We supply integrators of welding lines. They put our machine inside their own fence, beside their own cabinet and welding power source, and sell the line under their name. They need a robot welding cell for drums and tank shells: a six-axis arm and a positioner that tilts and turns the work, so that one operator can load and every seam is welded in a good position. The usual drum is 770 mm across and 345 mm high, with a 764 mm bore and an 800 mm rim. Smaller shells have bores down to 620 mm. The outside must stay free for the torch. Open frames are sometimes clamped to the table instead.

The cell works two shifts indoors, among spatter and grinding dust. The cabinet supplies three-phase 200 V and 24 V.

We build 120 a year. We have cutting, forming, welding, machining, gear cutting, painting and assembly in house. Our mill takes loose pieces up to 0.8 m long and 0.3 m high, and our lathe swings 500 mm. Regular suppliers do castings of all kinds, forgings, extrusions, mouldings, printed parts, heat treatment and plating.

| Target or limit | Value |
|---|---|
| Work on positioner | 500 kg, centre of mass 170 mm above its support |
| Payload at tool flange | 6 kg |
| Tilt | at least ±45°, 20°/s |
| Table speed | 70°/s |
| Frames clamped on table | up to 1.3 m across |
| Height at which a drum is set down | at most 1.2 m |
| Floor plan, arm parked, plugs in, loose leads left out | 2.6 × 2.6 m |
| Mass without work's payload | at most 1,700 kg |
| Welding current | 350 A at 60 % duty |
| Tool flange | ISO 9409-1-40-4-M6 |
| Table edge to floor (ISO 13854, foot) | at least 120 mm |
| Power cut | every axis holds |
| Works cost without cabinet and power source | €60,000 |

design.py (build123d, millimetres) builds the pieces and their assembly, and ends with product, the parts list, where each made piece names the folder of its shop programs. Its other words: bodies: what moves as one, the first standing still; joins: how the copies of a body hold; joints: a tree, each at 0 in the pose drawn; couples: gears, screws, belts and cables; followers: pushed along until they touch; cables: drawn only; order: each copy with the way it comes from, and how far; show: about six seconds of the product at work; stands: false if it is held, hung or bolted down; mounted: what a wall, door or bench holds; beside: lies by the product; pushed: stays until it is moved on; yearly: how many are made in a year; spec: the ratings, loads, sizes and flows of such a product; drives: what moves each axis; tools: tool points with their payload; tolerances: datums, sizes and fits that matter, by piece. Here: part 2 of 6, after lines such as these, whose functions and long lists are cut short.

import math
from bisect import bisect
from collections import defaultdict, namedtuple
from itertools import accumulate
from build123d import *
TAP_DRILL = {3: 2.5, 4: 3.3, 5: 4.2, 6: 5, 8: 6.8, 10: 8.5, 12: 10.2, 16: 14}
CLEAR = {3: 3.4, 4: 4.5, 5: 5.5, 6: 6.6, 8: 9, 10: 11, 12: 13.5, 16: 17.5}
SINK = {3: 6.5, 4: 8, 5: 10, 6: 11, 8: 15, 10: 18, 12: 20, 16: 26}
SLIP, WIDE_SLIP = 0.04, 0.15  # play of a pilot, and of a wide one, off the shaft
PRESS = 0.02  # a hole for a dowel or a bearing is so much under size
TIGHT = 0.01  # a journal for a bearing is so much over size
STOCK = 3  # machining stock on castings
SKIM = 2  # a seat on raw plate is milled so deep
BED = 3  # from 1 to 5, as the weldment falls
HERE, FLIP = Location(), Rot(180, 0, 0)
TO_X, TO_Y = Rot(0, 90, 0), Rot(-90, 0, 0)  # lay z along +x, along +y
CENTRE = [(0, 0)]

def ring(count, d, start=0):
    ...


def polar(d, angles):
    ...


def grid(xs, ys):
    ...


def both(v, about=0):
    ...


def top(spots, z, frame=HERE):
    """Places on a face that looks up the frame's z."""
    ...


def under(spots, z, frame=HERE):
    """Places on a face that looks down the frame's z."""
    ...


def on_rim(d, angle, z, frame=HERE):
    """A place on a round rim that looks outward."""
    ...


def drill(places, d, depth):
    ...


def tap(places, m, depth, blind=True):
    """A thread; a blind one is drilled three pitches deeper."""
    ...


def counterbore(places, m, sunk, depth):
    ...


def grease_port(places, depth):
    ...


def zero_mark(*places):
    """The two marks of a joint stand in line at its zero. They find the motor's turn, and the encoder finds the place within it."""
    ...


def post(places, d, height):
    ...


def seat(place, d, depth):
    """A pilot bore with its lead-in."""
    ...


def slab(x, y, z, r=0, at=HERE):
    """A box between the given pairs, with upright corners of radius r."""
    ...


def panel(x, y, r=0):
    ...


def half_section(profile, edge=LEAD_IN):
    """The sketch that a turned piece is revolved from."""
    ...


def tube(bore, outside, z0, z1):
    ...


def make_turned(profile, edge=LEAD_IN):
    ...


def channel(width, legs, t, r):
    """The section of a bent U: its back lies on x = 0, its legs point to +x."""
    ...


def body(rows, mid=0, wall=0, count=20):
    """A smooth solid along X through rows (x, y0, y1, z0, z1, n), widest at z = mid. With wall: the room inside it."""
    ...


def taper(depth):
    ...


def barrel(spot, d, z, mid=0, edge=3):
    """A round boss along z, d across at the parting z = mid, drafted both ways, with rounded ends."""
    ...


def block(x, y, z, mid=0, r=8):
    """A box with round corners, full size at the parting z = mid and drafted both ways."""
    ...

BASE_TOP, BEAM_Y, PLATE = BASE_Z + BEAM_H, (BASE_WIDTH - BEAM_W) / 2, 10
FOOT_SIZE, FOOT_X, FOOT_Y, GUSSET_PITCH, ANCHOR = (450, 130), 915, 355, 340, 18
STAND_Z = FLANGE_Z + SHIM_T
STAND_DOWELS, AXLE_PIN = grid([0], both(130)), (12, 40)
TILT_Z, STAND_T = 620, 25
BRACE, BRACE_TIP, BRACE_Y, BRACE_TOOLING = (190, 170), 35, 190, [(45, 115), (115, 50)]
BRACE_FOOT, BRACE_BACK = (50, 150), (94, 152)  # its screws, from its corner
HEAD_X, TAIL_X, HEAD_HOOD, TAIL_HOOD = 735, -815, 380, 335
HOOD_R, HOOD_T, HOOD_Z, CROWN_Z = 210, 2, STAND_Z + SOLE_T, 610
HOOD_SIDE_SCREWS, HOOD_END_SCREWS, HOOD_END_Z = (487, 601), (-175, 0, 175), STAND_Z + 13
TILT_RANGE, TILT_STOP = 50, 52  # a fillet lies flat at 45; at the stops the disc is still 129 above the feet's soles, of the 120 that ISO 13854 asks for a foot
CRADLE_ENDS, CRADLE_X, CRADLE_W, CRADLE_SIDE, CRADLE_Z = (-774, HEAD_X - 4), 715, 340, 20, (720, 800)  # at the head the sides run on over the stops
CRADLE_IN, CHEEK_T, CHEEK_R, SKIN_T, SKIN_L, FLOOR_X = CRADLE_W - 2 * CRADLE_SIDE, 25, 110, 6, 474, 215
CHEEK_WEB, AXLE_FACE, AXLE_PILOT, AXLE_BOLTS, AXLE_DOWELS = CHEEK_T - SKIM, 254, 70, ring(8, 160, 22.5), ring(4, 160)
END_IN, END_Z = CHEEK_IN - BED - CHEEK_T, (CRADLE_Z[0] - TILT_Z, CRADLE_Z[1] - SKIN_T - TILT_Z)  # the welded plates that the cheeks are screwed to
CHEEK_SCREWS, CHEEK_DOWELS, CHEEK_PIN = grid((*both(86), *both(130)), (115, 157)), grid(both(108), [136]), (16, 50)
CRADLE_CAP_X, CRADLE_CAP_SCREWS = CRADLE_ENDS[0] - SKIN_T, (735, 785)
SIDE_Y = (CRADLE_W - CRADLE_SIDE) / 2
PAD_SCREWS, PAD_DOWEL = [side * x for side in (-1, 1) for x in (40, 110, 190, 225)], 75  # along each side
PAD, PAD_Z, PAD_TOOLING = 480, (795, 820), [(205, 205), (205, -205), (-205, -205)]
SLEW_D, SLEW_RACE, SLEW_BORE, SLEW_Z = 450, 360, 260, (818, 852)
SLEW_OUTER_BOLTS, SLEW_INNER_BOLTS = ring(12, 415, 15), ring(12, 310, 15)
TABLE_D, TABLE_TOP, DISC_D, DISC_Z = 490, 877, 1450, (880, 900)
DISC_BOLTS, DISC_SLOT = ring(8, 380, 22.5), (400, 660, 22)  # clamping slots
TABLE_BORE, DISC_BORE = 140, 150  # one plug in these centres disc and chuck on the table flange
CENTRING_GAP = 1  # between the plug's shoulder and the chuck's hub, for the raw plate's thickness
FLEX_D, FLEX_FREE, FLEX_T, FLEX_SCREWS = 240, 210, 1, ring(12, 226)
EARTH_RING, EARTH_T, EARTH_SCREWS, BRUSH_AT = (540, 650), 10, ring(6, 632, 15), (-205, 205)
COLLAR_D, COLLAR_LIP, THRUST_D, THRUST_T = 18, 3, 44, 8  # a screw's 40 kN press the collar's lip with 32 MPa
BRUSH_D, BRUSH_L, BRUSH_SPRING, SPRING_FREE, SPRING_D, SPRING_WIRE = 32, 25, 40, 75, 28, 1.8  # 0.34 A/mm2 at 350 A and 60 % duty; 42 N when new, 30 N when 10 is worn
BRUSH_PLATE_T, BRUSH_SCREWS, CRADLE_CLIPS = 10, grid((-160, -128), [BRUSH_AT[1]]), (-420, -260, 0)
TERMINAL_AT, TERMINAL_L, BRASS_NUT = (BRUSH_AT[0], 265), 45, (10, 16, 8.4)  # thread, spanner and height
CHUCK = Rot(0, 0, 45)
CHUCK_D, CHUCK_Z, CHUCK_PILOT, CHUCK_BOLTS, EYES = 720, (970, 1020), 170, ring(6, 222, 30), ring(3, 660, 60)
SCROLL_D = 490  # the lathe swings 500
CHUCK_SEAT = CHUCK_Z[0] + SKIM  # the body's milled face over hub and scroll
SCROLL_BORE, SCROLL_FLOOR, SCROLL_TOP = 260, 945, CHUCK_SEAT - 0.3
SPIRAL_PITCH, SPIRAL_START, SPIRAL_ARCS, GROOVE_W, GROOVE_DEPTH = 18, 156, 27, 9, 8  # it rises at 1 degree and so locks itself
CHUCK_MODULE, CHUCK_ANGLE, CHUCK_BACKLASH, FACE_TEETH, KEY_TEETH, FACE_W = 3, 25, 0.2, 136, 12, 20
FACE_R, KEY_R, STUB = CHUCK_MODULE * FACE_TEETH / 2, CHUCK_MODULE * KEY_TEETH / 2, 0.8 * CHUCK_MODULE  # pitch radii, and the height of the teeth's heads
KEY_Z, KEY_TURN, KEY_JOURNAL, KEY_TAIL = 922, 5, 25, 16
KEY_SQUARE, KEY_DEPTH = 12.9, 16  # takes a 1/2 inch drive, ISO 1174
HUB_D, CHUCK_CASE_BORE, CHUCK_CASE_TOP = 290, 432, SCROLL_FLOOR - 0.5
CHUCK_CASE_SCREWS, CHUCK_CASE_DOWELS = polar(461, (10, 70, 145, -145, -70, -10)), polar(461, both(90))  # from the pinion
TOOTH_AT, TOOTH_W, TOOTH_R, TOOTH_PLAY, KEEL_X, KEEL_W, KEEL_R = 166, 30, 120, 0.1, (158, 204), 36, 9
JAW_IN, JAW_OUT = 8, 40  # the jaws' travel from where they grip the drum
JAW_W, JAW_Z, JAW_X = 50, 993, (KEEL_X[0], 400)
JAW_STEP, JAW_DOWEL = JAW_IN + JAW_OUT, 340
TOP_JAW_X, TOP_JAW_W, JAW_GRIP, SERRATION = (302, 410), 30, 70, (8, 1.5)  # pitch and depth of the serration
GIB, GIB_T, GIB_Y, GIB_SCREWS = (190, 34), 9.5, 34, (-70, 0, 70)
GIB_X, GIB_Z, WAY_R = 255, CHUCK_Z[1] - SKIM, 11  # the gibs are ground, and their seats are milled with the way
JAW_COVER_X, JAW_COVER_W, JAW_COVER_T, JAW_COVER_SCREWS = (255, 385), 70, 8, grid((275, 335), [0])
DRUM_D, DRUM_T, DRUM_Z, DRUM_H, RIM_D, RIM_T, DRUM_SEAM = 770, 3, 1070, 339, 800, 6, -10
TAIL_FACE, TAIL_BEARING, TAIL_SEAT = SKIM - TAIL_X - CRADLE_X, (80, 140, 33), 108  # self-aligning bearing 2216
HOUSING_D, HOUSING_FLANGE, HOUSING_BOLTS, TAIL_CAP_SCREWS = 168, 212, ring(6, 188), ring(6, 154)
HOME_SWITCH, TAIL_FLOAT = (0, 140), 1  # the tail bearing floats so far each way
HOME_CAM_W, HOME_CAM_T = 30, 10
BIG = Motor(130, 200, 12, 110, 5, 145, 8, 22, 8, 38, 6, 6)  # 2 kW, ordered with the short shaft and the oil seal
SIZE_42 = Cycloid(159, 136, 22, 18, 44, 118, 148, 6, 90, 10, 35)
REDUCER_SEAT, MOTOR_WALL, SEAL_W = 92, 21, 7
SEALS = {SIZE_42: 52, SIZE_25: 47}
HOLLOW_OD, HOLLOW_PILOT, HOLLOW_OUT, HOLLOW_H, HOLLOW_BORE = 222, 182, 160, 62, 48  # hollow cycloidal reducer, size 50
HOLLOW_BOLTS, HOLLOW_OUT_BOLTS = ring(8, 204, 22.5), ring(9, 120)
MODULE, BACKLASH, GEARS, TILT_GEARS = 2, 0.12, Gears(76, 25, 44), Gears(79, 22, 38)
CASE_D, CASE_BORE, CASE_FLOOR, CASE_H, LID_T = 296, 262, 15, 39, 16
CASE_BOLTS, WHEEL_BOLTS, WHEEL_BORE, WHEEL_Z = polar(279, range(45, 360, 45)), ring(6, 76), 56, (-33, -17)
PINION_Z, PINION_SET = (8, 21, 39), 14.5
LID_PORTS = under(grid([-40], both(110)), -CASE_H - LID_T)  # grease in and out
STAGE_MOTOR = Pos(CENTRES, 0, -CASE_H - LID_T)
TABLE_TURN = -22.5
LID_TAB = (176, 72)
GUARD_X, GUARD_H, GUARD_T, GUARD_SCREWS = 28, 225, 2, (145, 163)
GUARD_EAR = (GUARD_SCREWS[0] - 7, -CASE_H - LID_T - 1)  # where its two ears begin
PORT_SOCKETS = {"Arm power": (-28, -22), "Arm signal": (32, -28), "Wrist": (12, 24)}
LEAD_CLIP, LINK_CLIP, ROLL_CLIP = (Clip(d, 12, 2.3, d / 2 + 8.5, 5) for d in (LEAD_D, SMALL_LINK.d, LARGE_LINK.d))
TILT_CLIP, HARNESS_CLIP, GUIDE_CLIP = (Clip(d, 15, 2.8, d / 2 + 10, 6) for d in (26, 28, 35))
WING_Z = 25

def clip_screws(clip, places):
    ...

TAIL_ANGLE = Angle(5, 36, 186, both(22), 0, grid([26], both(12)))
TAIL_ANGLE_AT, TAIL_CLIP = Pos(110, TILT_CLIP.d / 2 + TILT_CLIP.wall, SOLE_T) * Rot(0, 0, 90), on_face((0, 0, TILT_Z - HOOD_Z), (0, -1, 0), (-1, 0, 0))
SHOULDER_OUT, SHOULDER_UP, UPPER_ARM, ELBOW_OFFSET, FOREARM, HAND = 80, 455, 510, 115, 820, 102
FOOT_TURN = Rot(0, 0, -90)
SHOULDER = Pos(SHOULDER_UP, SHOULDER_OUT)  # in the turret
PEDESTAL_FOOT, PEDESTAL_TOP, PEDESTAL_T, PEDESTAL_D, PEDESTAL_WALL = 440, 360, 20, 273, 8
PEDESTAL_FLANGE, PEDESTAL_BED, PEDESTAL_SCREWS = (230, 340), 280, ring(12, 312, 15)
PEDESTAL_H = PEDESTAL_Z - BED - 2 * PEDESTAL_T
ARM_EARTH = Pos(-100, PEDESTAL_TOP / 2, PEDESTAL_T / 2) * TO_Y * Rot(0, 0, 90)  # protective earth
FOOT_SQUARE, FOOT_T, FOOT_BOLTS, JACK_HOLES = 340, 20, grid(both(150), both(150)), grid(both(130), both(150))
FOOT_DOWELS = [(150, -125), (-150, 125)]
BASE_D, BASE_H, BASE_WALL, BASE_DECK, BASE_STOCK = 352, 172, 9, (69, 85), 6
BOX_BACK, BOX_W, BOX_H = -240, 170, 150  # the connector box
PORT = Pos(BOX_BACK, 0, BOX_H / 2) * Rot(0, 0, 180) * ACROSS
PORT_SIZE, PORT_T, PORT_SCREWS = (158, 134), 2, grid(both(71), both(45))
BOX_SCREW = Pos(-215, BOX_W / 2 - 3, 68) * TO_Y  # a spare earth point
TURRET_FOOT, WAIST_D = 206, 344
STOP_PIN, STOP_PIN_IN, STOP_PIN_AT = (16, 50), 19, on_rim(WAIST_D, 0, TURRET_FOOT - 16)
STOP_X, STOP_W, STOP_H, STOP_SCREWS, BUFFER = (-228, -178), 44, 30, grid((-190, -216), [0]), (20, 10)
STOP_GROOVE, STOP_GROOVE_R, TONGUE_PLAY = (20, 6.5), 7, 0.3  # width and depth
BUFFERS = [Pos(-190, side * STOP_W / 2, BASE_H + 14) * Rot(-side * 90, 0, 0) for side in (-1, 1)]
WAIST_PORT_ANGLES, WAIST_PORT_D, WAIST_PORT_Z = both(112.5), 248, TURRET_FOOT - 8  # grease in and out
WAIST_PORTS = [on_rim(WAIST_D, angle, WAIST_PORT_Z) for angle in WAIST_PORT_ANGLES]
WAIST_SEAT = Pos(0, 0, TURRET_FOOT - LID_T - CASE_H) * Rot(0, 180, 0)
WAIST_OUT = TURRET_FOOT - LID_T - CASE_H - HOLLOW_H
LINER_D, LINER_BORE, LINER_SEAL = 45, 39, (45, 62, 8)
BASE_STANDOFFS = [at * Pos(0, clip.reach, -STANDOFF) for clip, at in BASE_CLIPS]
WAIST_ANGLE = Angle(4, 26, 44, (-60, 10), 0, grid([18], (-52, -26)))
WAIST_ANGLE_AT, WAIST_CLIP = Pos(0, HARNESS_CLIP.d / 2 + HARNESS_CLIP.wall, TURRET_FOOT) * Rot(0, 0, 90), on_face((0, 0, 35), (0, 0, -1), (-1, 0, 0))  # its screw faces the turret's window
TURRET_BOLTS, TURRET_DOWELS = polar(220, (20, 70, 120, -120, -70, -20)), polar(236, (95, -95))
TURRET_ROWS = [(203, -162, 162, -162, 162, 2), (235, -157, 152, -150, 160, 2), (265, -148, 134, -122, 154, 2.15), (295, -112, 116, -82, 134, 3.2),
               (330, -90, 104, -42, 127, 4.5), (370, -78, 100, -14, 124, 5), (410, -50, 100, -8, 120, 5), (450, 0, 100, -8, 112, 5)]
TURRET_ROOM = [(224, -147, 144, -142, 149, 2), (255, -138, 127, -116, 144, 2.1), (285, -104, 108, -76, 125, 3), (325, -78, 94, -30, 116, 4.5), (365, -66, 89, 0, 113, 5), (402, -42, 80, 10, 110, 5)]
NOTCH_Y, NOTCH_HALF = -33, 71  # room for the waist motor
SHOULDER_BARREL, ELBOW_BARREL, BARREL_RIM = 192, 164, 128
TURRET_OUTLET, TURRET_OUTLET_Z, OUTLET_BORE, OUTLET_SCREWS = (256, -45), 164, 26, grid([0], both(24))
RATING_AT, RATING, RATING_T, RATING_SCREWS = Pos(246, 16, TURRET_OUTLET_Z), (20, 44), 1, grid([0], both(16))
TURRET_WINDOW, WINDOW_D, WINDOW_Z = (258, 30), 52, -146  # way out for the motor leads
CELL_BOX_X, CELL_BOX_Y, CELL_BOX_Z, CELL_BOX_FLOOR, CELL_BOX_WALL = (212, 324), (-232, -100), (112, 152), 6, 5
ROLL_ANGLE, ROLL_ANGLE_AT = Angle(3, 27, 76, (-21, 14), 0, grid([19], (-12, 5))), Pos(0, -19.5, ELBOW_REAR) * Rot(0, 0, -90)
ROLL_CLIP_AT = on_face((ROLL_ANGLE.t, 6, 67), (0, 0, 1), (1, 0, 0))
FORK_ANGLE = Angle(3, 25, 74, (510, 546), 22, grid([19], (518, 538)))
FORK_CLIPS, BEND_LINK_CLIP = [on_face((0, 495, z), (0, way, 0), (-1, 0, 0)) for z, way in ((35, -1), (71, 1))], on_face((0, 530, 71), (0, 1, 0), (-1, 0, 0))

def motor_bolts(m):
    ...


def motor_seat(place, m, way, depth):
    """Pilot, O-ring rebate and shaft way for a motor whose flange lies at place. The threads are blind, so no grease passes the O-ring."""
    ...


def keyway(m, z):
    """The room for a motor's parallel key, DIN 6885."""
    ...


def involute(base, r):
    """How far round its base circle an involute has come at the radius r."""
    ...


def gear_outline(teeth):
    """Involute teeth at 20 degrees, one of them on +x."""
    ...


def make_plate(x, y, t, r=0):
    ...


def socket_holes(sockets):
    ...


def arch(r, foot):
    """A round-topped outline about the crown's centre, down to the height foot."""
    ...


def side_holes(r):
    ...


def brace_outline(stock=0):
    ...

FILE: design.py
def make_brace():
    with BuildPart() as brace:
        extrude(brace_outline(), STAND_T)
        tap([Pos(x, 0, STAND_T / 2) * Rot(90, 0, 0) for x in BRACE_FOOT] + [Pos(0, y, STAND_T / 2) * Rot(0, -90, 0) for y in BRACE_BACK], 10, 21)
        drill(top(BRACE_TOOLING, STAND_T), CLEAR[8], STAND_T)  # hold it on the mill
    return brace.part


def hood_shell(length):
    with BuildPart() as shell:
        extrude(arch(HOOD_R, HOOD_Z), length - HOOD_T)
        extrude(arch(HOOD_R - HOOD_T, STAND_Z), length, mode=Mode.SUBTRACT)
        drill(side_holes(HOOD_R + 1), CLEAR[5], HOOD_T + 2)
    return shell.part


def make_head_hood():
    return hood_shell(HEAD_HOOD)


def make_tail_hood():
    return hood_shell(TAIL_HOOD)


HOOD_END_HOLES = grid(HOOD_END_SCREWS, [HOOD_END_Z - CROWN_Z])


def make_hood_end():
    with BuildPart() as end:
        extrude(arch(HOOD_R, STAND_Z + 2), HOOD_T)
        drill(top(HOOD_END_HOLES, HOOD_T), CLEAR[5], HOOD_T)
    return end.part


# ================================================================ positioner: cradle and tail bearing
CLIP_TAPS = [Pos(x, CRADLE_Z[0], CRADLE_SIDE / 2) * Rot(90, 0, 0) for x in CRADLE_CLIPS]
PAD_SEAT = Pos(0, PAD_Z[0] - BED, CRADLE_SIDE / 2) * TO_Y
CHEEK_HALF, CHEEK_Z = CRADLE_IN / 2 - BED, (END_Z[0], END_Z[1] - BED)


def make_cradle_side():
    with BuildPart() as side:
        extrude(panel(CRADLE_ENDS, CRADLE_Z), CRADLE_SIDE)
        add(slab(both(PAD / 2 + BED), (PAD_Z[0] - BED, PAD_Z[1]), (0, CRADLE_SIDE), BED), mode=Mode.SUBTRACT)
        tap(top(grid(PAD_SCREWS, [0]), 0, PAD_SEAT), 10, 25)
        drill(top([(PAD_DOWEL, 0)], 0, PAD_SEAT), 10, 17)
        tap([Pos(CRADLE_ENDS[0], z, CRADLE_SIDE / 2) * Rot(0, -90, 0) for z in CRADLE_CAP_SCREWS], 6, 13)
        tap(CLIP_TAPS, 6, 13)  # for the cable clips
    return side.part


def make_cradle_end():
    with BuildPart() as end:
        extrude(panel(both(CRADLE_IN / 2), END_Z), CHEEK_T)
        tap(top(CHEEK_SCREWS, CHEEK_T), 12, CHEEK_T, blind=False)
        drill(top(CHEEK_DOWELS, CHEEK_T), CHEEK_PIN[0], CHEEK_T)
    return end.part


def make_cradle_rib():  # shuts the box beside the pad
    with BuildPart() as rib:
        extrude(panel(both(CRADLE_IN / 2), (CRADLE_Z[0] + SKIN_T, CRADLE_Z[1] - SKIN_T)), PLATE)
        drill(top([(0, sum(CRADLE_Z) / 2)], PLATE), 12, PLATE)  # vent
    return rib.part


def make_cheek_bed():
    with BuildPart() as bed:
        extrude(panel(both(CHEEK_HALF), CHEEK_Z), BED)
        drill(top(CHEEK_SCREWS, BED), CLEAR[12], BED)
        drill(top(CHEEK_DOWELS, BED), CHEEK_PIN[0], BED)
    return bed.part


def make_pad_bed():
    with BuildPart() as bed:
        extrude(panel(both(PAD / 2), both(CRADLE_SIDE / 2)), BED)
        drill(top(grid(PAD_SCREWS, [0]), BED), CLEAR[10], BED)
        drill(top([(PAD_DOWEL, 0)], BED), 10, BED)
    return bed.part


def make_cradle_cheek():
    half, (foot, head) = CHEEK_HALF, CHEEK_Z
    slant = math.atan2(foot, half) - math.acos(CHEEK_R / math.hypot(half, foot))
    x, y = CHEEK_R * math.cos(slant), CHEEK_R * math.sin(slant)
    with BuildPart() as cheek:
        with BuildSketch():
            with BuildLine():
                Polyline((x, y), (half, foot), (half, head), (-half, head), (-half, foot), (-x, y))
                ThreePointArc((-x, y), (0, -CHEEK_R), (x, y))
            make_face()
        extrude(amount=CHEEK_T)
        drill(top(CENTRE, CHEEK_T), AXLE_FACE, SKIM)
        seat(Pos(0, 0, CHEEK_WEB), AXLE_PILOT, CHEEK_WEB)
        drill(top(AXLE_BOLTS, CHEEK_WEB), CLEAR[16], CHEEK_WEB)
        drill(top(AXLE_DOWELS, CHEEK_WEB), AXLE_PIN[0] - PRESS, CHEEK_WEB)  # at the head these are reamed on into the reducer's pre-drilled output, and pins in them carry the torque
        counterbore(top(CHEEK_SCREWS, CHEEK_T), 12, 13, CHEEK_T)
        drill(top(CHEEK_DOWELS, CHEEK_T), CHEEK_PIN[0] - PRESS, CHEEK_T)
    return cheek.part


def make_cradle_skin():
    return make_plate((0, SKIN_L), both(CRADLE_IN / 2), SKIN_T)


def make_cradle_long_skin():
    return make_plate((0, -CRADLE_ENDS[0] - PAD / 2 - BED), both(CRADLE_IN / 2), SKIN_T)


def make_cradle_floor():
    return make_plate((FLOOR_X, END_IN), both(CRADLE_IN / 2), SKIN_T)


def make_cradle_cap():  # goes on after the tail cheek's screws
    with BuildPart() as cap:
        extrude(panel(both(CRADLE_W / 2), CRADLE_Z), SKIN_T)
        drill(top(grid(both(SIDE_Y), CRADLE_CAP_SCREWS), SKIN_T), CLEAR[6], SKIN_T)
    return cap.part


def make_home_cam():
    """Its edge passes the switch as the table comes level, and it keeps the switch on over all of one side."""
    with BuildPart() as cam:
        with BuildSketch(Plane.YZ):
            add(panel(both(HOME_CAM_W / 2, HOME_SWITCH[1]), (0, HOME_CAM_T)))
        revolve(axis=Axis((0, 0, 0), (0, 0, -1)), revolution_arc=TILT_STOP + 5)
    return cam.part


def make_cradle_pad():
    t, floor = PAD_Z[1] - PAD_Z[0], SLEW_Z[0] - PAD_Z[0]
    with BuildPart() as pad:
        extrude(panel(both(PAD / 2), both(PAD / 2), 8), t)
        seat(Pos(0, 0, t), SLEW_D, t - floor)
        drill(top(CENTRE, floor), HOLLOW_OD, floor)  # centres the table reducer
        drill(under(CENTRE, 0), CASE_D + 2, SKIM)
        tap(top(SLEW_OUTER_BOLTS, t), 10, t, blind=False)
        tap(top(CASE_BOLTS, t, Rot(0, 0, TABLE_TURN)), 8, t, blind=False)
        zero_mark(on_rim(PAD, 90, t / 2))
        drill(top([BRUSH_AT], t), HOLDER_D + 8, t)  # air round the brush holder
        tap(under(BRUSH_SCREWS, 0), 8, 13)
        counterbore(top(grid(PAD_SCREWS, both(SIDE_Y)), t), 10, 13, t)
        drill(top(grid([PAD_DOWEL], both(SIDE_Y)), floor), 10 - PRESS, floor)
        drill(top(PAD_TOOLING, t), CLEAR[8], t)  # hold it on the mill
    return pad.part


TAIL_THREAD = (TAIL_SEAT + TAIL_BEARING[2] + 4, TAIL_SEAT + TAIL_BEARING[2] + 18)  # M80 x 2 for a KM16 nut
TAIL_SHAFT = [(50, -10), (AXLE_PILOT - SLIP, -10), (AXLE_PILOT - SLIP, 0), (196, 0), (196, 25), (92, 25), (92, TAIL_SEAT), (TAIL_BEARING[0] + 2 * TIGHT, TAIL_SEAT),
              (TAIL_BEARING[0] + 2 * TIGHT, TAIL_THREAD[0] - 5), (77, TAIL_THREAD[0] - 5), (77, TAIL_THREAD[0]), (TAIL_BEARING[0], TAIL_THREAD[0]), (TAIL_BEARING[0], TAIL_THREAD[1]), (50, TAIL_THREAD[1])]
HOUSING_END = TAIL_SEAT + TAIL_BEARING[2] + 4
TAIL_HOUSING = [(126, TAIL_FACE - 15), (HOUSING_FLANGE, TAIL_FACE - 15), (HOUSING_FLANGE, TAIL_FACE), (HOUSING_D - WIDE_SLIP, TAIL_FACE), (HOUSING_D - WIDE_SLIP, HOUSING_END), (TAIL_BEARING[1], HOUSING_END),
                (TAIL_BEARING[1], TAIL_SEAT - TAIL_FLOAT), (126, TAIL_SEAT - TAIL_FLOAT)]
TAIL_CAP = [(126, HOUSING_END - 4 + TAIL_FLOAT), (TAIL_BEARING[1] - 0.1, HOUSING_END - 4 + TAIL_FLOAT), (TAIL_BEARING[1] - 0.1, HOUSING_END), (HOUSING_D, HOUSING_END), (HOUSING_D, HOUSING_END + 8), (126, HOUSING_END + 8)]


def make_tail_shaft():
    with BuildPart() as shaft:
        revolve(half_section(TAIL_SHAFT), Axis.Z)
        tap(top(AXLE_BOLTS, 25), 16, 25, blind=False)
    return shaft.part


def make_tail_housing():
    with BuildPart() as housing:
        revolve(half_section(TAIL_HOUSING), Axis.Z)
        drill(under(HOUSING_BOLTS, TAIL_FACE - 15), CLEAR[10], 15)
        tap(top(TAIL_CAP_SCREWS, HOUSING_END), 6, 14)
    return housing.part


def make_tail_cap():
    with BuildPart() as cap:
        revolve(half_section(TAIL_CAP), Axis.Z)
        drill(top(TAIL_CAP_SCREWS, HOUSING_END + 8), CLEAR[6], 8)
    return cap.part


# ================================================================ the spur stage of waist, tilt and table
GEAR_CASE = [(CASE_BORE, -CASE_H), (CASE_D - WIDE_SLIP, -CASE_H), (CASE_D - WIDE_SLIP, 0), (HOLLOW_PILOT, 0), (HOLLOW_PILOT, -CASE_FLOOR), (CASE_BORE, -CASE_FLOOR)]
PINION_SCREW = Pos(0, 0, PINION_SET) * TO_X


def make_gear_case():
    with BuildPart() as case:
        revolve(half_section(GEAR_CASE), Axis.Z)
        drill(top(CASE_BOLTS, 0), CLEAR[8], CASE_H)
        counterbore(under(HOLLOW_BOLTS, -CASE_FLOOR), 10, 5, CASE_FLOOR)
    return case.part


def wheel_blank(gears):
    return tube(WHEEL_BORE, MODULE * (gears.wheel + 2), *WHEEL_Z)


def pinion_blank(gears):
    tip = MODULE * (gears.pinion + 2)
    return [(BIG.shaft, PINION_Z[0]), (gears.hub, PINION_Z[0]), (gears.hub, PINION_Z[1]), (tip, PINION_Z[1]), (tip, PINION_Z[2]), (BIG.shaft, PINION_Z[2])]


def make_wheel(gears=GEARS):
    with BuildPart() as wheel:
        extrude(Pos(0, 0, WHEEL_Z[0]) * gear_outline(gears.wheel), WHEEL_Z[1] - WHEEL_Z[0], dir=(0, 0, 1))
        seat(Pos(0, 0, WHEEL_Z[1]), WHEEL_BORE, WHEEL_Z[1] - WHEEL_Z[0])
        counterbore(under(WHEEL_BOLTS, WHEEL_Z[0]), 6, 7, WHEEL_Z[1] - WHEEL_Z[0])
    return wheel.part


def make_pinion(gears=GEARS):
    with BuildPart() as pinion:
        extrude(Pos(0, 0, PINION_Z[1]) * gear_outline(gears.pinion), PINION_Z[2] - PINION_Z[1], dir=(0, 0, 1))
        post(top(CENTRE, PINION_Z[0]), gears.hub, PINION_Z[1] - PINION_Z[0])
        seat(Pos(0, 0, PINION_Z[0]) * FLIP, BIG.shaft, PINION_Z[2] - PINION_Z[0])
        add(keyway(BIG, (0, PINION_Z[2])), mode=Mode.SUBTRACT)
        tap(top(CENTRE, gears.hub / 2, PINION_SCREW), 6, (gears.hub - BIG.shaft) / 2 + 1, blind=False)
    return pinion.part


def make_tilt_wheel():
    return make_wheel(TILT_GEARS)


def make_tilt_pinion():
    return make_pinion(TILT_GEARS)


def lid_outline():
    with BuildSketch() as sketch:
        Circle(CASE_D / 2)
        add(panel((0, LID_TAB[0]), both(LID_TAB[1]), 6))
        fillet([v for v in sketch.vertices() if abs(math.hypot(v.X, v.Y) - CASE_D / 2) < 0.01 and abs(abs(v.Y) - LID_TAB[1]) < 0.01], 11)
    return sketch.sketch


GUARD_HOLES = [Pos(x, side * LID_TAB[1], -CASE_H - LID_T / 2) * Rot(-side * 90, 0, 0) for side in (-1, 1) for x in GUARD_SCREWS]


def make_motor_plate():
    with BuildPart() as lid:
        extrude(Pos(0, 0, -CASE_H - LID_T) * lid_outline(), LID_T)
        post(top(CENTRE, -CASE_H), CASE_BORE - WIDE_SLIP, 3)
        motor_seat(STAGE_MOTOR, BIG, 57, LID_T + 3)
        drill(top(CASE_BOLTS, -CASE_H), CLEAR[8], LID_T)
        tap(GUARD_HOLES, 4, 8)
        grease_port(LID_PORTS, LID_T + 3)
    return lid.part


def make_motor_guard():
    low, high = -CASE_H - LID_T - GUARD_H + 14, -CASE_H - 2
    with BuildPart() as guard:
        extrude(Pos(GUARD_X, 0, low) * channel(2 * (LID_TAB[1] + GUARD_T), LID_TAB[0] - GUARD_X - 4, GUARD_T, GUARD_T), high - low)
        add(slab((0, GUARD_EAR[0]), both(LID_TAB[0]), (GUARD_EAR[1], 0)), mode=Mode.SUBTRACT)
        drill([at * Pos(0, 0, GUARD_T) for at in GUARD_HOLES], CLEAR[4], GUARD_T)
    return guard.part


# ================================================================ positioner: table, welding return and chuck
FLEX_Z = PAD_Z[0] + SKIM + HOLLOW_H
TABLE_SEAT = FLEX_Z + FLEX_T
TABLE_FLANGE = [(TABLE_BORE, TABLE_SEAT + 2), (FLEX_FREE, TABLE_SEAT + 2), (FLEX_FREE, TABLE_SEAT), (FLEX_D + 4, TABLE_SEAT), (FLEX_D + 4, SLEW_Z[1] - 4), (SLEW_BORE - SLIP, SLEW_Z[1] - 4),
                (SLEW_BORE - SLIP, SLEW_Z[1]), (TABLE_D, SLEW_Z[1]), (TABLE_D, TABLE_TOP), (TABLE_BORE, TABLE_TOP)]
CENTRING_PLUG = [(0, TABLE_TOP - 6), (TABLE_BORE - 0.1, TABLE_TOP - 6), (TABLE_BORE - 0.1, TABLE_TOP), (DISC_BORE - 0.3, TABLE_TOP), (DISC_BORE - 0.3, DISC_Z[1] - CENTRING_GAP),
                 (TABLE_BORE - 0.1, DISC_Z[1] - CENTRING_GAP), (TABLE_BORE - 0.1, DISC_Z[1] + 10), (0, DISC_Z[1] + 10)]
COLLAR = [(12.3, -11), (COLLAR_D, -11), (COLLAR_D, 0), (THRUST_D + 4, 0), (THRUST_D + 4, COLLAR_LIP), (12.3, COLLAR_LIP)]
HOLDER_D, HOLDER_H, HOLDER_WAY, SPIGOT_D, SPIGOT_THREAD = 42, 70, 22, 32, (-18, -5)  # the brush's lead and its lug pass down through the spigot, M32 x 1.5
HOLDER_FLOOR = DISC_Z[0] - EARTH_T - BRUSH_L - BRUSH_SPRING - PAD_Z[0]
BRUSH_HOLDER = [(HOLDER_WAY, SPIGOT_THREAD[0]), (SPIGOT_D, SPIGOT_THREAD[0]), (SPIGOT_D, 0), (HOLDER_D, 0), (HOLDER_D, HOLDER_H), (BRUSH_D + 0.1, HOLDER_H), (BRUSH_D + 0.1, HOLDER_FLOOR),
                (HOLDER_WAY, HOLDER_FLOOR)]
CHUCK_HUB = [(TABLE_BORE, DISC_Z[1]), (HUB_D, DISC_Z[1]), (HUB_D, SCROLL_FLOOR), (SCROLL_BORE - 0.1, SCROLL_FLOOR), (SCROLL_BORE - 0.1, CHUCK_SEAT), (CHUCK_PILOT - WIDE_SLIP, CHUCK_SEAT),
             (CHUCK_PILOT - WIDE_SLIP, CHUCK_SEAT + 5), (TABLE_BORE, CHUCK_SEAT + 5)]
FACE_RIM, FACE_TIP, FACE_ROOT = both(FACE_W, 2 * FACE_R), KEY_Z + KEY_R - STUB, KEY_Z + KEY_R + CHUCK_MODULE
SCROLL = [(SCROLL_BORE, SCROLL_FLOOR), (FACE_RIM[0], SCROLL_FLOOR), (FACE_RIM[0], FACE_TIP), (FACE_RIM[1], FACE_TIP), (FACE_RIM[1], SCROLL_FLOOR), (SCROLL_D, SCROLL_FLOOR), (SCROLL_D, SCROLL_TOP),
          (SCROLL_BORE, SCROLL_TOP)]
CHUCK_CASE, CHUCK_CASE_AT, KEY_AXIS = tube(CHUCK_CASE_BORE, SCROLL_D, DISC_Z[1], CHUCK_CASE_TOP), Rot(0, 0, KEY_TURN), Pos(0, 0, KEY_Z) * TO_X
# The pinion, along its axis from the chuck's: the hub keeps it from going in, and the case's wall from coming out
KEY_ENDS, KEY_FACE = (HUB_D / 2 + 0.5, SCROLL_D / 2 - 0.5), both(FACE_W / 2 + 0.5, FACE_R)
CHUCK_PINION = [(0, KEY_ENDS[0]), (KEY_TAIL, KEY_ENDS[0]), (KEY_TAIL, KEY_FACE[0]), (2 * (KEY_R + STUB), KEY_FACE[0]), (2 * (KEY_R + STUB), KEY_FACE[1]), (KEY_JOURNAL - 2 * SLIP, KEY_FACE[1]),
                (KEY_JOURNAL - 2 * SLIP, KEY_ENDS[1]), (0, KEY_ENDS[1])]
GREASE_WAYS = top(ring(6, 280), SCROLL_TOP)
JAWS = [Rot(0, 0, a) for a in (0, 120, 240)]
GIBS = [jaw * Pos(GIB_X, 0, GIB_Z) * Rot(0, 0, turn) * Pos(0, GIB_Y) for jaw in JAWS for turn in (0, 180)]
GIB_HOLES = grid(GIB_SCREWS, [4])


def make_table_flange():
    t = TABLE_TOP - SLEW_Z[1]
    with BuildPart() as flange:
        revolve(half_section(TABLE_FLANGE), Axis.Z)
        counterbore(top(SLEW_INNER_BOLTS, TABLE_TOP), 10, 11, t)
        tap(top(DISC_BOLTS, TABLE_TOP), 12, t, blind=False)
        tap(top(FLEX_SCREWS, TABLE_TOP), 6, TABLE_TOP - TABLE_SEAT, blind=False)
        zero_mark(on_rim(TABLE_D, 90, TABLE_TOP - t / 2))
    return flange.part


def make_flex_plate():
    """Passes the reducer's torque and yields along the axis, 0.2 under 1.7 kN, so the slewing ring alone carries the table. It also keeps the grease in."""
    with BuildPart() as plate:
        post([HERE], FLEX_D, FLEX_T)
        drill(top(FLEX_SCREWS, FLEX_T), CLEAR[6], FLEX_T)
        drill(top(HOLLOW_OUT_BOLTS, FLEX_T), CLEAR[10], FLEX_T)
    return plate.part


def make_centring_plug():  # of laminate, so that it bridges no current
    return make_turned(CENTRING_PLUG, 1)


def make_insulator():  # keeps the welding current out of the bearings
    t = DISC_Z[0] - TABLE_TOP
    with BuildPart() as plate:
        post([HERE], TABLE_D, t)
        drill(top(CENTRE, t), DISC_BORE, t)
        drill(top(DISC_BOLTS, t), CLEAR[12], t)
    return plate.part


def make_disc():  # its scale is dressed off by hand under hub, chuck case and earth ring
    t = DISC_Z[1] - DISC_Z[0]
    with BuildPart() as disc:
        with BuildSketch():
            Circle(DISC_D / 2)
            with PolarLocations((DISC_SLOT[0] + DISC_SLOT[1]) / 2, 8):
                SlotCenterToCenter(DISC_SLOT[1] - DISC_SLOT[0], DISC_SLOT[2], mode=Mode.SUBTRACT)
        extrude(amount=t)
        drill(top(CENTRE, t), DISC_BORE, t)
        drill(top(DISC_BOLTS, t), COLLAR_D + 0.5, t)
        drill(top(EARTH_SCREWS, t), CLEAR[6], t)
        tap(top(CHUCK_BOLTS, t, CHUCK), 12, t, blind=False)
        tap(top(CHUCK_CASE_SCREWS, t, CHUCK_CASE_AT), 10, t, blind=False)
        drill(top(CHUCK_CASE_DOWELS, t, CHUCK_CASE_AT), 10 - PRESS, t)
    return disc.part


def make_collar():
    return make_turned(COLLAR, 0.3)


def make_thrust_washer():
    with BuildPart() as washer:
        post([HERE], THRUST_D, THRUST_T)
        drill(top(CENTRE, THRUST_T), CLEAR[12], THRUST_T)
    return washer.part


def make_earth_ring():
    with BuildPart() as track:
        revolve(half_section(tube(*EARTH_RING, 0, EARTH_T), 0), Axis.Z)
        tap(top(EARTH_SCREWS, EARTH_T), 6, EARTH_T, blind=False)
    return track.part


def make_brush_holder():
    return make_turned(BRUSH_HOLDER)

def make_brush_plate():  # insulates holder and terminal; two screws let it down for a new brush
    with BuildPart() as plate:
        extrude(panel((BRUSH_AT[0] - 30, BRUSH_SCREWS[1][0] + 16), (BRUSH_AT[1] - 30, TERMINAL_AT[1] + 20), 6), BRUSH_PLATE_T)
        drill(top([BRUSH_AT], BRUSH_PLATE_T), SPIGOT_D + 0.5, BRUSH_PLATE_T)
        drill(top([TERMINAL_AT], BRUSH_PLATE_T), CLEAR[10], BRUSH_PLATE_T)
        drill(top(BRUSH_SCREWS, BRUSH_PLATE_T), CLEAR[8], BRUSH_PLATE_T)
    return plate.part


def make_brush_spring():
    return make_turned(tube(SPRING_D - 2 * SPRING_WIRE, SPRING_D, 0, BRUSH_SPRING), 0)


def make_chuck_hub():
    with BuildPart() as hub:
        revolve(half_section(CHUCK_HUB), Axis.Z)
        drill(top(CHUCK_BOLTS, CHUCK_SEAT), CLEAR[12], CHUCK_SEAT - DISC_Z[1])
    return hub.part


def on_spiral(k, turn, out=0):
    """The spiral is struck in arcs of 60 degrees from the corners of a hexagon. The point so far round arc k, and so far outside it."""
    side, start = SPIRAL_PITCH / 6, 60 * k - 360 * (TOOTH_AT - SPIRAL_START) / SPIRAL_PITCH
    return Vector(polar(2 * side, [start + 120])[0]) + Vector(polar(2 * (SPIRAL_START + (k + 0.5) * side + out), [start + turn])[0])


def scroll_groove():
    walls = both(GROOVE_W / 2)
    with BuildSketch() as groove:
        with BuildLine():
            for k, out in grid(range(SPIRAL_ARCS), walls):
                ThreePointArc(*(on_spiral(k, turn, out) for turn in (0, 30, 60)))
            for k, turn, way in ((0, 0, -90), (SPIRAL_ARCS - 1, 60, 90)):
                inner, middle, outer = (on_spiral(k, turn, out) for out in (walls[0], 0, walls[1]))
                ThreePointArc(inner, middle + (outer - middle).rotate(Axis.Z, way), outer)
        make_face()
    return groove.sketch


KEY_BASE = KEY_R * math.cos(math.radians(CHUCK_ANGLE))


def key_tooth(r, backlash):
    """Half the angle that a tooth of the chuck's pinion spans at the radius r."""
    return (math.pi * CHUCK_MODULE / 2 - backlash) / (2 * KEY_R) + involute(KEY_BASE, KEY_R) - involute(KEY_BASE, r)


def face_gap(radius, z):
    """Half the width of a gap in the face gear. At each radius its teeth are the rack that rolls on the pinion there."""
    rolling = radius * KEY_TEETH / FACE_TEETH
    return rolling * key_tooth(rolling, -CHUCK_BACKLASH) + (KEY_Z + rolling - z) * math.tan(math.acos(KEY_BASE / rolling))


FACE_STATIONS = [FACE_R + k * (FACE_W / 2 + 1) for k in (-1, 0, 1)]
FACE_PHASE = KEY_TURN - CHUCK.orientation.Z  # a gap lies over the pinion


def make_scroll():
    with BuildPart() as gap:
        for radius in FACE_STATIONS:
            with BuildSketch(Plane.YZ.offset(radius)):
                Polygon(*[(side * face_gap(radius, z), z) for side in (1, -1) for z in (FACE_TIP - 0.2, FACE_ROOT)[::side]], align=None)
        loft()
    with BuildPart() as scroll:
        revolve(half_section(SCROLL), Axis.Z)
        extrude(Pos(0, 0, SCROLL_TOP) * scroll_groove(), GROOVE_DEPTH, dir=(0, 0, -1), mode=Mode.SUBTRACT)
        drill(GREASE_WAYS, CLEAR[8], SCROLL_TOP - SCROLL_FLOOR)
        with PolarLocations(0, FACE_TEETH, FACE_PHASE):
            add(gap.part, mode=Mode.SUBTRACT)
    return scroll.part


def make_chuck_case():  # carries the pinion, and keeps grease in the gears and spatter out
    high = CHUCK_CASE_TOP - DISC_Z[1]
    with BuildPart() as case:
        revolve(half_section(CHUCK_CASE), Axis.Z)
        drill(top(CENTRE, SCROLL_D / 2, KEY_AXIS), KEY_JOURNAL, (SCROLL_D - CHUCK_CASE_BORE) / 2 + 1)
        counterbore(top(CHUCK_CASE_SCREWS, CHUCK_CASE_TOP), 10, 11, high)
        drill(top(CHUCK_CASE_DOWELS, CHUCK_CASE_TOP), 10, high)
    return case.part


def key_socket():
    return panel(both(KEY_SQUARE / 2), both(KEY_SQUARE / 2), 1.6)


def make_chuck_pinion():
    at = lambda r, a: (r * math.cos(a), r * math.sin(a))
    root, tip, step = KEY_R - 1.25 * CHUCK_MODULE, KEY_R + STUB + 0.2, 2 * math.pi / KEY_TEETH
    flank = [(r, key_tooth(r, CHUCK_BACKLASH)) for k in range(7) for r in [KEY_BASE + (tip - KEY_BASE) * k / 6]]
    near, far = [at(r, a) for r, a in flank], [at(r, step - a) for r, a in flank]
    with BuildSketch() as gap:
        with BuildLine():
            Spline(near)
            Polyline(near[-1], at(tip + 2, step / 2), far[-1])
            Spline(far[::-1])
            ThreePointArc(far[0], at(root, step / 2), near[0])
        make_face()
    with BuildPart() as pinion:
        revolve(half_section(CHUCK_PINION), Axis.Z)
        with BuildSketch(Plane.XY.offset(KEY_FACE[0])):
            with PolarLocations(0, KEY_TEETH):
                add(gap.sketch)
        extrude(amount=KEY_FACE[1] - KEY_FACE[0], mode=Mode.SUBTRACT)
        extrude(Pos(0, 0, KEY_ENDS[1]) * key_socket(), -KEY_DEPTH, mode=Mode.SUBTRACT)
    return pinion.part


JAW_WAY = ((JAW_X[0] - JAW_IN - 12, CHUCK_D / 2 + 20), both(JAW_W / 2))
GIB_SEAT = (JAW_WAY[0], both(GIB_Y + GIB[1] / 2 + 1))
KEEL_WAY = ((KEEL_X[0] - JAW_IN, KEEL_X[1] + JAW_OUT), both(KEEL_W / 2 + 0.5))  # its ends stop the jaw


def make_chuck_body():
    t = CHUCK_Z[1] - CHUCK_Z[0]
    with BuildPart() as chuck:
        post(top(CENTRE, CHUCK_Z[0]), CHUCK_D, t)
        drill(under(CENTRE, CHUCK_Z[0]), SCROLL_D + 6, SKIM)
        seat(Pos(0, 0, CHUCK_SEAT) * FLIP, CHUCK_PILOT, t - SKIM)
        for jaw in JAWS:
            add(slab(*GIB_SEAT, (GIB_Z, CHUCK_Z[1]), WAY_R, jaw), mode=Mode.SUBTRACT)
            add(slab(*JAW_WAY, (JAW_Z, CHUCK_Z[1]), WAY_R, jaw), mode=Mode.SUBTRACT)
            add(slab(*KEEL_WAY, CHUCK_Z, KEEL_R, jaw), mode=Mode.SUBTRACT)
            tap(under(JAW_COVER_SCREWS, CHUCK_Z[0], jaw), 8, JAW_Z - CHUCK_Z[0], blind=False)
        counterbore(top(CHUCK_BOLTS, CHUCK_Z[1]), 12, 18, t - SKIM)
        tap([at for gib in GIBS for at in top(GIB_HOLES, 0, gib)], 8, 18)
        drill(top(EYES, CHUCK_Z[1]), TAP_DRILL[10], t)
        tap(top(EYES, CHUCK_Z[1]), 10, 20)
    return chuck.part


JAW_TOP, KEEL_Z, TOOTH_Z = GIB_Z - 0.1, CHUCK_SEAT + 0.1, SCROLL_TOP - GROOVE_DEPTH + 0.8
JAW_DOWELS, JAW_TAPS = (grid([JAW_DOWEL + JAW_STEP * (shift - k) for k in range(count)], [0]) for count, shift in ((3, 0), (4, 0.5)))
JAW_SCREWS, JAW_SEAT, JAW_CROWN = JAW_TAPS[:2], JAW_TOP + 32, DRUM_Z + JAW_GRIP
GRIP_R = DRUM_D / 2 - DRUM_T
GRIP_GROOVES = [(DRUM_Z + z, SERRATION[1]) for z in range(SERRATION[0], JAW_GRIP - SERRATION[0], SERRATION[0])] + [(JAW_CROWN, 4)]  # the last is the lead-in


def jaw_tooth(middle):  # flat inside and round outside
    inner, outer = middle - GROOVE_W / 2 + TOOTH_PLAY, middle + GROOVE_W / 2 - 2 * TOOTH_PLAY
    with BuildSketch() as tooth:
        add(panel((inner, outer + 1), both(TOOTH_W / 2)))
        with Locations((outer - TOOTH_R, 0)):
            Circle(TOOTH_R, mode=Mode.INTERSECT)
    return tooth.sketch


def jaw_teeth(number):
    """Each jaw has its two teeth a third of a pitch further out than the one before."""
    return [jaw_tooth(TOOTH_AT + SPIRAL_PITCH * (k + (number - 1) / 3)) for k in range(2)]


def make_jaw(number=1):
    with BuildPart() as jaw:
        add(slab(JAW_X, both(JAW_W / 2 - 0.05), (JAW_Z, JAW_TOP)))
        add(slab(KEEL_X, both(KEEL_W / 2), (KEEL_Z, JAW_Z), KEEL_R))
        for tooth in jaw_teeth(number):
            extrude(Pos(0, 0, TOOTH_Z) * tooth, KEEL_Z - TOOTH_Z, dir=(0, 0, 1))
        drill(top(JAW_DOWELS, JAW_TOP), 10, JAW_TOP - JAW_Z)
        tap(top(JAW_TAPS, JAW_TOP), 10, JAW_TOP - JAW_Z, blind=False)
    return jaw.part


def make_second_jaw():
    return make_jaw(2)


def make_third_jaw():
    return make_jaw(3)


def jaw_grip():
    with BuildSketch() as sketch:
        add(panel(TOP_JAW_X, both(TOP_JAW_W / 2)))
        Circle(GRIP_R, mode=Mode.INTERSECT)
    return sketch.sketch


def make_top_jaw():
    with BuildPart() as jaw:
        add(slab(TOP_JAW_X, both(TOP_JAW_W / 2), (JAW_TOP, DRUM_Z)))  # the drum stands on this ledge, also with the jaws right in
        extrude(Pos(0, 0, DRUM_Z) * jaw_grip(), JAW_GRIP)  # and is gripped in its bore
        with BuildSketch(Plane.XZ):
            for z, deep in GRIP_GROOVES:
                Polygon((GRIP_R - deep, z), (GRIP_R + 1, z - deep - 1), (GRIP_R + 1, z + deep + 1), align=None)
        extrude(amount=TOP_JAW_W, both=True, mode=Mode.SUBTRACT)
        counterbore(top(JAW_SCREWS, JAW_CROWN), 10, JAW_CROWN - JAW_SEAT, JAW_CROWN - JAW_TOP)
        drill(under(JAW_DOWELS[:1], JAW_TOP), 10 - PRESS, 18)
    return jaw.part


def make_jaw_cover():
    with BuildPart() as cover:
        extrude(panel(JAW_COVER_X, both(JAW_COVER_W / 2), 5), JAW_COVER_T)
        drill(top(JAW_COVER_SCREWS, JAW_COVER_T), CLEAR[8], JAW_COVER_T)
    return cover.part


def make_gib():
    with BuildPart() as gib:
        extrude(panel(both(GIB[0] / 2), both(GIB[1] / 2), 3), GIB_T)
        drill(top(GIB_HOLES, GIB_T), CLEAR[8], GIB_T)
    return gib.part


def make_drum():
    """The work: a rolled shell with its welded seam, and its rim tacked on."""
    bore = 2 * GRIP_R
    with BuildPart() as drum:
        revolve(half_section([(bore, 0), (DRUM_D, 0), (DRUM_D, DRUM_H), (RIM_D, DRUM_H), (RIM_D, DRUM_H + RIM_T), (DRUM_D - 30, DRUM_H + RIM_T), (DRUM_D - 30, DRUM_H), (bore, DRUM_H)], 0), Axis.Z)
        with BuildSketch():
            with Locations(*polar(DRUM_D - 8, [DRUM_SEAM])):
                Circle(6)
            Circle(DRUM_D / 2 - 1, mode=Mode.SUBTRACT)
        extrude(amount=DRUM_H)
    return drum.part


# ================================================================ pedestal
def make_pedestal_foot():
    with BuildPart() as plate:
        extrude(panel(both(PEDESTAL_FOOT / 2), both(PEDESTAL_FOOT / 2), 40), PEDESTAL_T)
        drill(top(ring(4, PEDESTAL_FOOT - 70), PEDESTAL_T), ANCHOR, PEDESTAL_T)
        drill(top(CENTRE, PEDESTAL_T), 40, PEDESTAL_T)  # vents the tube
    return plate.part


def make_pedestal_tube():
    return make_turned(tube(PEDESTAL_D - 2 * PEDESTAL_WALL, PEDESTAL_D, 0, PEDESTAL_H), 0)


def make_pedestal_rib():
    with BuildPart() as rib:
        with BuildSketch():
            Polygon((12, 0), (110, 0), (110, 20), (20, 220), (0, 220), (0, 12), align=None)
        extrude(amount=PLATE / 2, both=True)
    return rib.part


def make_pedestal_flange():
    with BuildPart() as flange:
        post([HERE], PEDESTAL_FLANGE[1], PEDESTAL_T)
        drill(top(CENTRE, PEDESTAL_T), PEDESTAL_FLANGE[0], PEDESTAL_T)
        tap(top(PEDESTAL_SCREWS, PEDESTAL_T), 10, PEDESTAL_T, blind=False)
    return flange.part


def make_pedestal_bed():
    with BuildPart() as bed:
        post([HERE], PEDESTAL_FLANGE[1], BED)
        drill(top(CENTRE, BED), PEDESTAL_BED, BED)
        drill(top(PEDESTAL_SCREWS, BED), CLEAR[10], BED)
    return bed.part


def make_pedestal_top():
    with BuildPart() as plate:
        extrude(panel(both(PEDESTAL_TOP / 2), both(PEDESTAL_TOP / 2), 20), PEDESTAL_T)
        tap(top(FOOT_BOLTS, PEDESTAL_T), 16, PEDESTAL_T, blind=False)
        drill(top(FOOT_DOWELS, PEDESTAL_T, FOOT_TURN), 10 - PRESS, PEDESTAL_T)
        counterbore(top(PEDESTAL_SCREWS, PEDESTAL_T), 10, 11, PEDESTAL_T)
        tap([ARM_EARTH], 6, 12)
    return plate.part


# ================================================================ arm: base and turret
def cup(profile):
    """A drafted pocket that the pattern leaves in the sand."""
    return make_turned([(0, profile[0][1]), *profile, (0, profile[-1][1])], 0)


def base_skin():
    inside = BASE_D - 2 * BASE_WALL - 2 * taper(BASE_H)
    with BuildPart() as skin:
        add(barrel((0, 0), BASE_D, (-BASE_STOCK, BASE_H + STOCK), edge=0))
        add(block(both(FOOT_SQUARE / 2), both(FOOT_SQUARE / 2), (-BASE_STOCK, FOOT_T + 2), r=20))
        add(block((BOX_BACK - 5, -100), both(BOX_W / 2), (-BASE_STOCK, BOX_H)))
        add(block((STOP_X[0] - 4, -160), both(STOP_W / 2 + 7), (-BASE_STOCK, BASE_H + STOCK)))  # carries the waist's stop
        add(cup([(inside - 22, BASE_DECK[1]), (inside - 6, BASE_DECK[1] + 8), (inside, BASE_H + 10)]), mode=Mode.SUBTRACT)
        add(cup([(200, BASE_DECK[1] - 2), (184, WAIST_OUT + 4 + STOCK)]))  # boss under the reducer
    return skin.part


def base_core():
    with BuildPart() as box_room:
        add(block((BOX_BACK - 30, -140), both(61), (22, BOX_H - 22), mid=22))
        add(block((BOX_BACK + 14, -120), both(BOX_W / 2 - 11), (10, BOX_H - 11), mid=10))
        add(make_turned(tube(0, BASE_D - 4, BASE_DECK[0] - 1, BASE_H), 0), mode=Mode.SUBTRACT)
    with BuildPart() as core:
        add(barrel((0, 0), BASE_D - 2 * BASE_WALL - 2, (-40, BASE_DECK[0]), edge=6))
        add(box_room.part)
    return core.part


def stop_groove():  # open to the back
    return panel((BOX_BACK - STOP_GROOVE_R, STOP_X[1] + STOP_GROOVE_R), both(STOP_GROOVE[0] / 2), STOP_GROOVE_R)


def make_arm_base():
    with BuildPart() as base:
        add(base_skin())
        add(base_core(), mode=Mode.SUBTRACT)
        split(bisect_by=Plane.XY, keep=Keep.TOP)
        split(bisect_by=Plane.XY.offset(BASE_H), keep=Keep.BOTTOM)
        split(bisect_by=Plane.YZ.offset(BOX_BACK), keep=Keep.TOP)
        drill(top(CENTRE, BASE_H), 220, BASE_H - WAIST_OUT - 4)
        seat(Pos(0, 0, WAIST_OUT + 4), HOLLOW_OUT, 4)
        drill(top(CENTRE, WAIST_OUT), LINER_D, WAIST_OUT - BASE_DECK[0] + 1)
        drill(under(CENTRE, 0), 60, BASE_DECK[0] + 2)
        counterbore(under(HOLLOW_OUT_BOLTS, 0, Rot(0, 0, 180)), 10, BASE_DECK[0] + 2, WAIST_OUT)
        drill(top(FOOT_BOLTS, FOOT_T + 5), 28, 5)
        drill(top(FOOT_BOLTS, FOOT_T), 18, FOOT_T)
        tap(top(JACK_HOLES, FOOT_T + 2), 10, FOOT_T + 2, blind=False)
        drill(top(FOOT_DOWELS, FOOT_T + 2), 10, FOOT_T + 2)
        tap(top(PORT_SCREWS, 0, PORT), 5, 10)
        extrude(Pos(0, 0, BASE_H) * stop_groove(), -STOP_GROOVE[1], mode=Mode.SUBTRACT)
        tap(top(STOP_SCREWS, BASE_H - STOP_GROOVE[1]), 10, 17)
        drill([at * Pos(0, 0, LINER_Z) for at in BASE_STANDOFFS], SINK[10], LINER_Z)
        tap(BASE_STANDOFFS, 6, 10)
        drill([BOX_SCREW * Pos(0, 0, 3)], 16, 3)
        tap([BOX_SCREW], 6, 11, blind=False)
        zero_mark(on_rim(BASE_D - 2 * taper(BASE_H), 90, BASE_H - 8))
    return base.part


def stop_tongue():
    return panel(STOP_X, both(STOP_GROOVE[0] / 2 - TONGUE_PLAY))


def make_waist_stop():
    with BuildPart() as stop:
        add(slab(STOP_X, both(STOP_W / 2), (BASE_H, BASE_H + STOP_H)))
        extrude(Pos(0, 0, BASE_H) * stop_tongue(), TONGUE_PLAY - STOP_GROOVE[1])
        counterbore(top(STOP_SCREWS, BASE_H + STOP_H), 10, 11, STOP_H + STOP_GROOVE[1])
        tap(BUFFERS, 6, 12)
    return stop.part


def make_connector_plate():
    with BuildPart() as plate:
        extrude(panel(both(PORT_SIZE[0] / 2), both(PORT_SIZE[1] / 2), 5), PORT_T)
        drill(top(PORT_SCREWS, PORT_T), CLEAR[5], PORT_T)
        socket_holes(PORT_SOCKETS)
    return plate.part


LINER_Z = BASE_DECK[0] + 2
LINER = [(LINER_BORE + 8, LINER_Z - 6), (54, LINER_Z - 6), (54, LINER_Z), (LINER_D + 0.05, LINER_Z), (LINER_D + 0.05, WAIST_OUT), (LINER_D - 0.1, WAIST_OUT + 1), (LINER_D - 0.1, TURRET_FOOT - 1),
         (LINER_BORE + 3, TURRET_FOOT - 1), (LINER_BORE, TURRET_FOOT - 5), (LINER_BORE, LINER_Z + 2), (LINER_BORE + 2, LINER_Z - 3)]
WAIST_PLATE = [(HOLLOW_BORE, TURRET_FOOT - LID_T), (CASE_D, TURRET_FOOT - LID_T), (CASE_D, BASE_H + 2), (WAIST_D, BASE_H + 2), (WAIST_D, TURRET_FOOT), (LINER_SEAL[1], TURRET_FOOT),
               (LINER_SEAL[1], TURRET_FOOT - LINER_SEAL[2]), (HOLLOW_BORE, TURRET_FOOT - LINER_SEAL[2])]


def make_waist_liner():  # guards the harness in the turning bore, and is flared at both mouths
    return make_turned(LINER)


def make_waist_plate():
    with BuildPart() as plate:
        revolve(half_section(WAIST_PLATE), Axis.Z)
        motor_seat(WAIST_SEAT * STAGE_MOTOR, BIG, 57, LID_T)
        tap(top(CASE_BOLTS, -CASE_H, WAIST_SEAT), 8, LID_T, blind=False)
        drill(top(TURRET_BOLTS, TURRET_FOOT), CLEAR[10], LID_T)
        drill(top(TURRET_DOWELS, TURRET_FOOT), 10 - PRESS, LID_T)
        tap(top(WAIST_ANGLE.holes, 0, WAIST_ANGLE_AT), 5, 10)
        drill([STOP_PIN_AT], STOP_PIN[0] - PRESS, STOP_PIN_IN)
        drill(under(polar(WAIST_PORT_D, WAIST_PORT_ANGLES), TURRET_FOOT - LID_T), 5, LID_T / 2)  # from the gear case to the grease ports
        grease_port(WAIST_PORTS, (WAIST_D - WAIST_PORT_D) / 2 + 4)
        zero_mark(on_rim(WAIST_D, 90, BASE_H + 10))
    return plate.part


def clip_bracket(angle, *held):
    t, (low, high) = angle.t, angle.across
    with BuildPart() as bracket:
        with BuildSketch(Plane.XZ.offset(-high)):
            with BuildLine():
                FilletPolyline((angle.foot, t / 2), (t / 2, t / 2), (t / 2, angle.leg), radius=1.5 * t)
            trace(line_width=t)
        extrude(amount=high - low)
        if angle.wing:
            add(slab((0, t), (low - angle.wing, low), (WING_Z, angle.leg)))
        drill(top(angle.holes, t), CLEAR[5], t)
        for clip, places in held:
            tap(clip_screws(clip, places), clip.screw, t, blind=False)
    return bracket.part


def make_tail_bracket():
    return clip_bracket(TAIL_ANGLE, (TILT_CLIP, [TAIL_CLIP]))


def make_waist_bracket():
    return clip_bracket(WAIST_ANGLE, (HARNESS_CLIP, [WAIST_CLIP]))


def make_roll_bracket():
    return clip_bracket(ROLL_ANGLE, (ROLL_CLIP, [ROLL_CLIP_AT]))


def make_fork_bracket():
    return clip_bracket(FORK_ANGLE, (LEAD_CLIP, FORK_CLIPS), (LINK_CLIP, [BEND_LINK_CLIP]))


def reducer_cup(size):
    """The cast room for a shoulder or elbow reducer."""
    return cup([(size.body - 22, MOTOR_WALL), (size.body - 11, MOTOR_WALL + 6), (size.body - 6, REDUCER_SEAT + STOCK), (size.od - 4, REDUCER_SEAT + STOCK), (size.od - 1, BARREL_RIM + 10)])


def motor_recess(m):
    return panel(both(m.frame / 2 + 4), both(m.frame / 2 + 4), 11)


def joint_seats(at, size, m):
    """What is machined in a barrel: the reducer's seat from the left, the motor's from the right."""
    drill(top(CENTRE, BARREL_RIM + 10, at), size.od + 46, 10)
    drill(top(CENTRE, BARREL_RIM, at), size.od + 4, BARREL_RIM - REDUCER_SEAT)
    drill(top(CENTRE, REDUCER_SEAT, at), size.body, size.depth + 2)
    tap(top(ring(16, size.circle), REDUCER_SEAT, at), size.screw, 14)
    extrude(at * motor_recess(m), 25, dir=(0, 0, -1), mode=Mode.SUBTRACT)
    drill(under(CENTRE, 0, at), m.pilot + 5, 1.6)  # O-ring rebate
    drill(under(CENTRE, 0, at), m.pilot, m.spigot + 1)
    drill(under(CENTRE, 0, at), SEALS[size], m.spigot + 2 + SEAL_W)
    drill(under(CENTRE, 0, at), SEALS[size] - 8, MOTOR_WALL + 1)
    tap(under(motor_bolts(m), 0, at), m.screw, 16 if m is BIG else 13)


def outlet(at):
    """A spot face for a conduit elbow, with its way in and two threads."""
    drill([at * Pos(0, 0, 12)], 68, 12)
    drill([at], OUTLET_BORE, 34)
    tap(top(OUTLET_SCREWS, 0, at), 5, 9)


TURRET_OUT = Pos(*TURRET_OUTLET, TURRET_OUTLET_Z)
CELL_PAD = ((200, 330), (-165, CELL_BOX_Y[1] + 2))
RATING_PAD = (both(36), both(44))  # what is milled flat for the rating plate


def turret_skin():
    with BuildPart() as skin:
        add(body(TURRET_ROWS))
        add(barrel((SHOULDER_UP, SHOULDER_OUT), SHOULDER_BARREL, (-STOCK, BARREL_RIM + STOCK)))
        add(block((216, 318), (-153, -70), (-10, CELL_BOX_Z[0] + STOCK)))  # carries the battery box
        add(barrel(TURRET_OUTLET, 72, (-10, TURRET_OUTLET_Z + STOCK), edge=2))
        add(RATING_AT * Pos(0, 0, -TURRET_OUTLET_Z) * block(both(18), (-40, 30), (-10, TURRET_OUTLET_Z + STOCK), r=6))  # carries the rating plate
        add(block((236, 372), (80, 99), (-STOCK, 118), r=5))  # rib under the barrel
        add(SHOULDER * block((80, 103), both(14), (-STOCK, 108), r=4))  # pads on top of the barrel and on its front
        add(SHOULDER * block(both(31), (80, 100), (-STOCK, 88), r=4))
        add(barrel(TURRET_WINDOW, WINDOW_D + 24, (WINDOW_Z - STOCK, 10), edge=2))
        add(SHOULDER * reducer_cup(SIZE_42), mode=Mode.SUBTRACT)
    return skin.part


def turret_notch():
    return block((175, 470), (-205, NOTCH_Y), both(NOTCH_HALF), r=6)


def turret_prints():
    return [block((170, 236), (-20, 75), both(45)), barrel(TURRET_WINDOW, WINDOW_D - 1, (-190, 10), edge=0)]


def turret_core():
    with BuildPart() as core:
        add(body(TURRET_ROOM, mid=20, count=14))
        add(block((229, 306), (-143, -50), (60, CELL_BOX_Z[0] - 10), mid=60))
        add(barrel((SHOULDER_UP, SHOULDER_OUT), SHOULDER_BARREL - 14, (-30, BARREL_RIM), edge=0), mode=Mode.SUBTRACT)
        add(block((160, 480), (-220, NOTCH_Y + 9), both(NOTCH_HALF + 9)), mode=Mode.SUBTRACT)
        add(turret_prints())
    return core.part
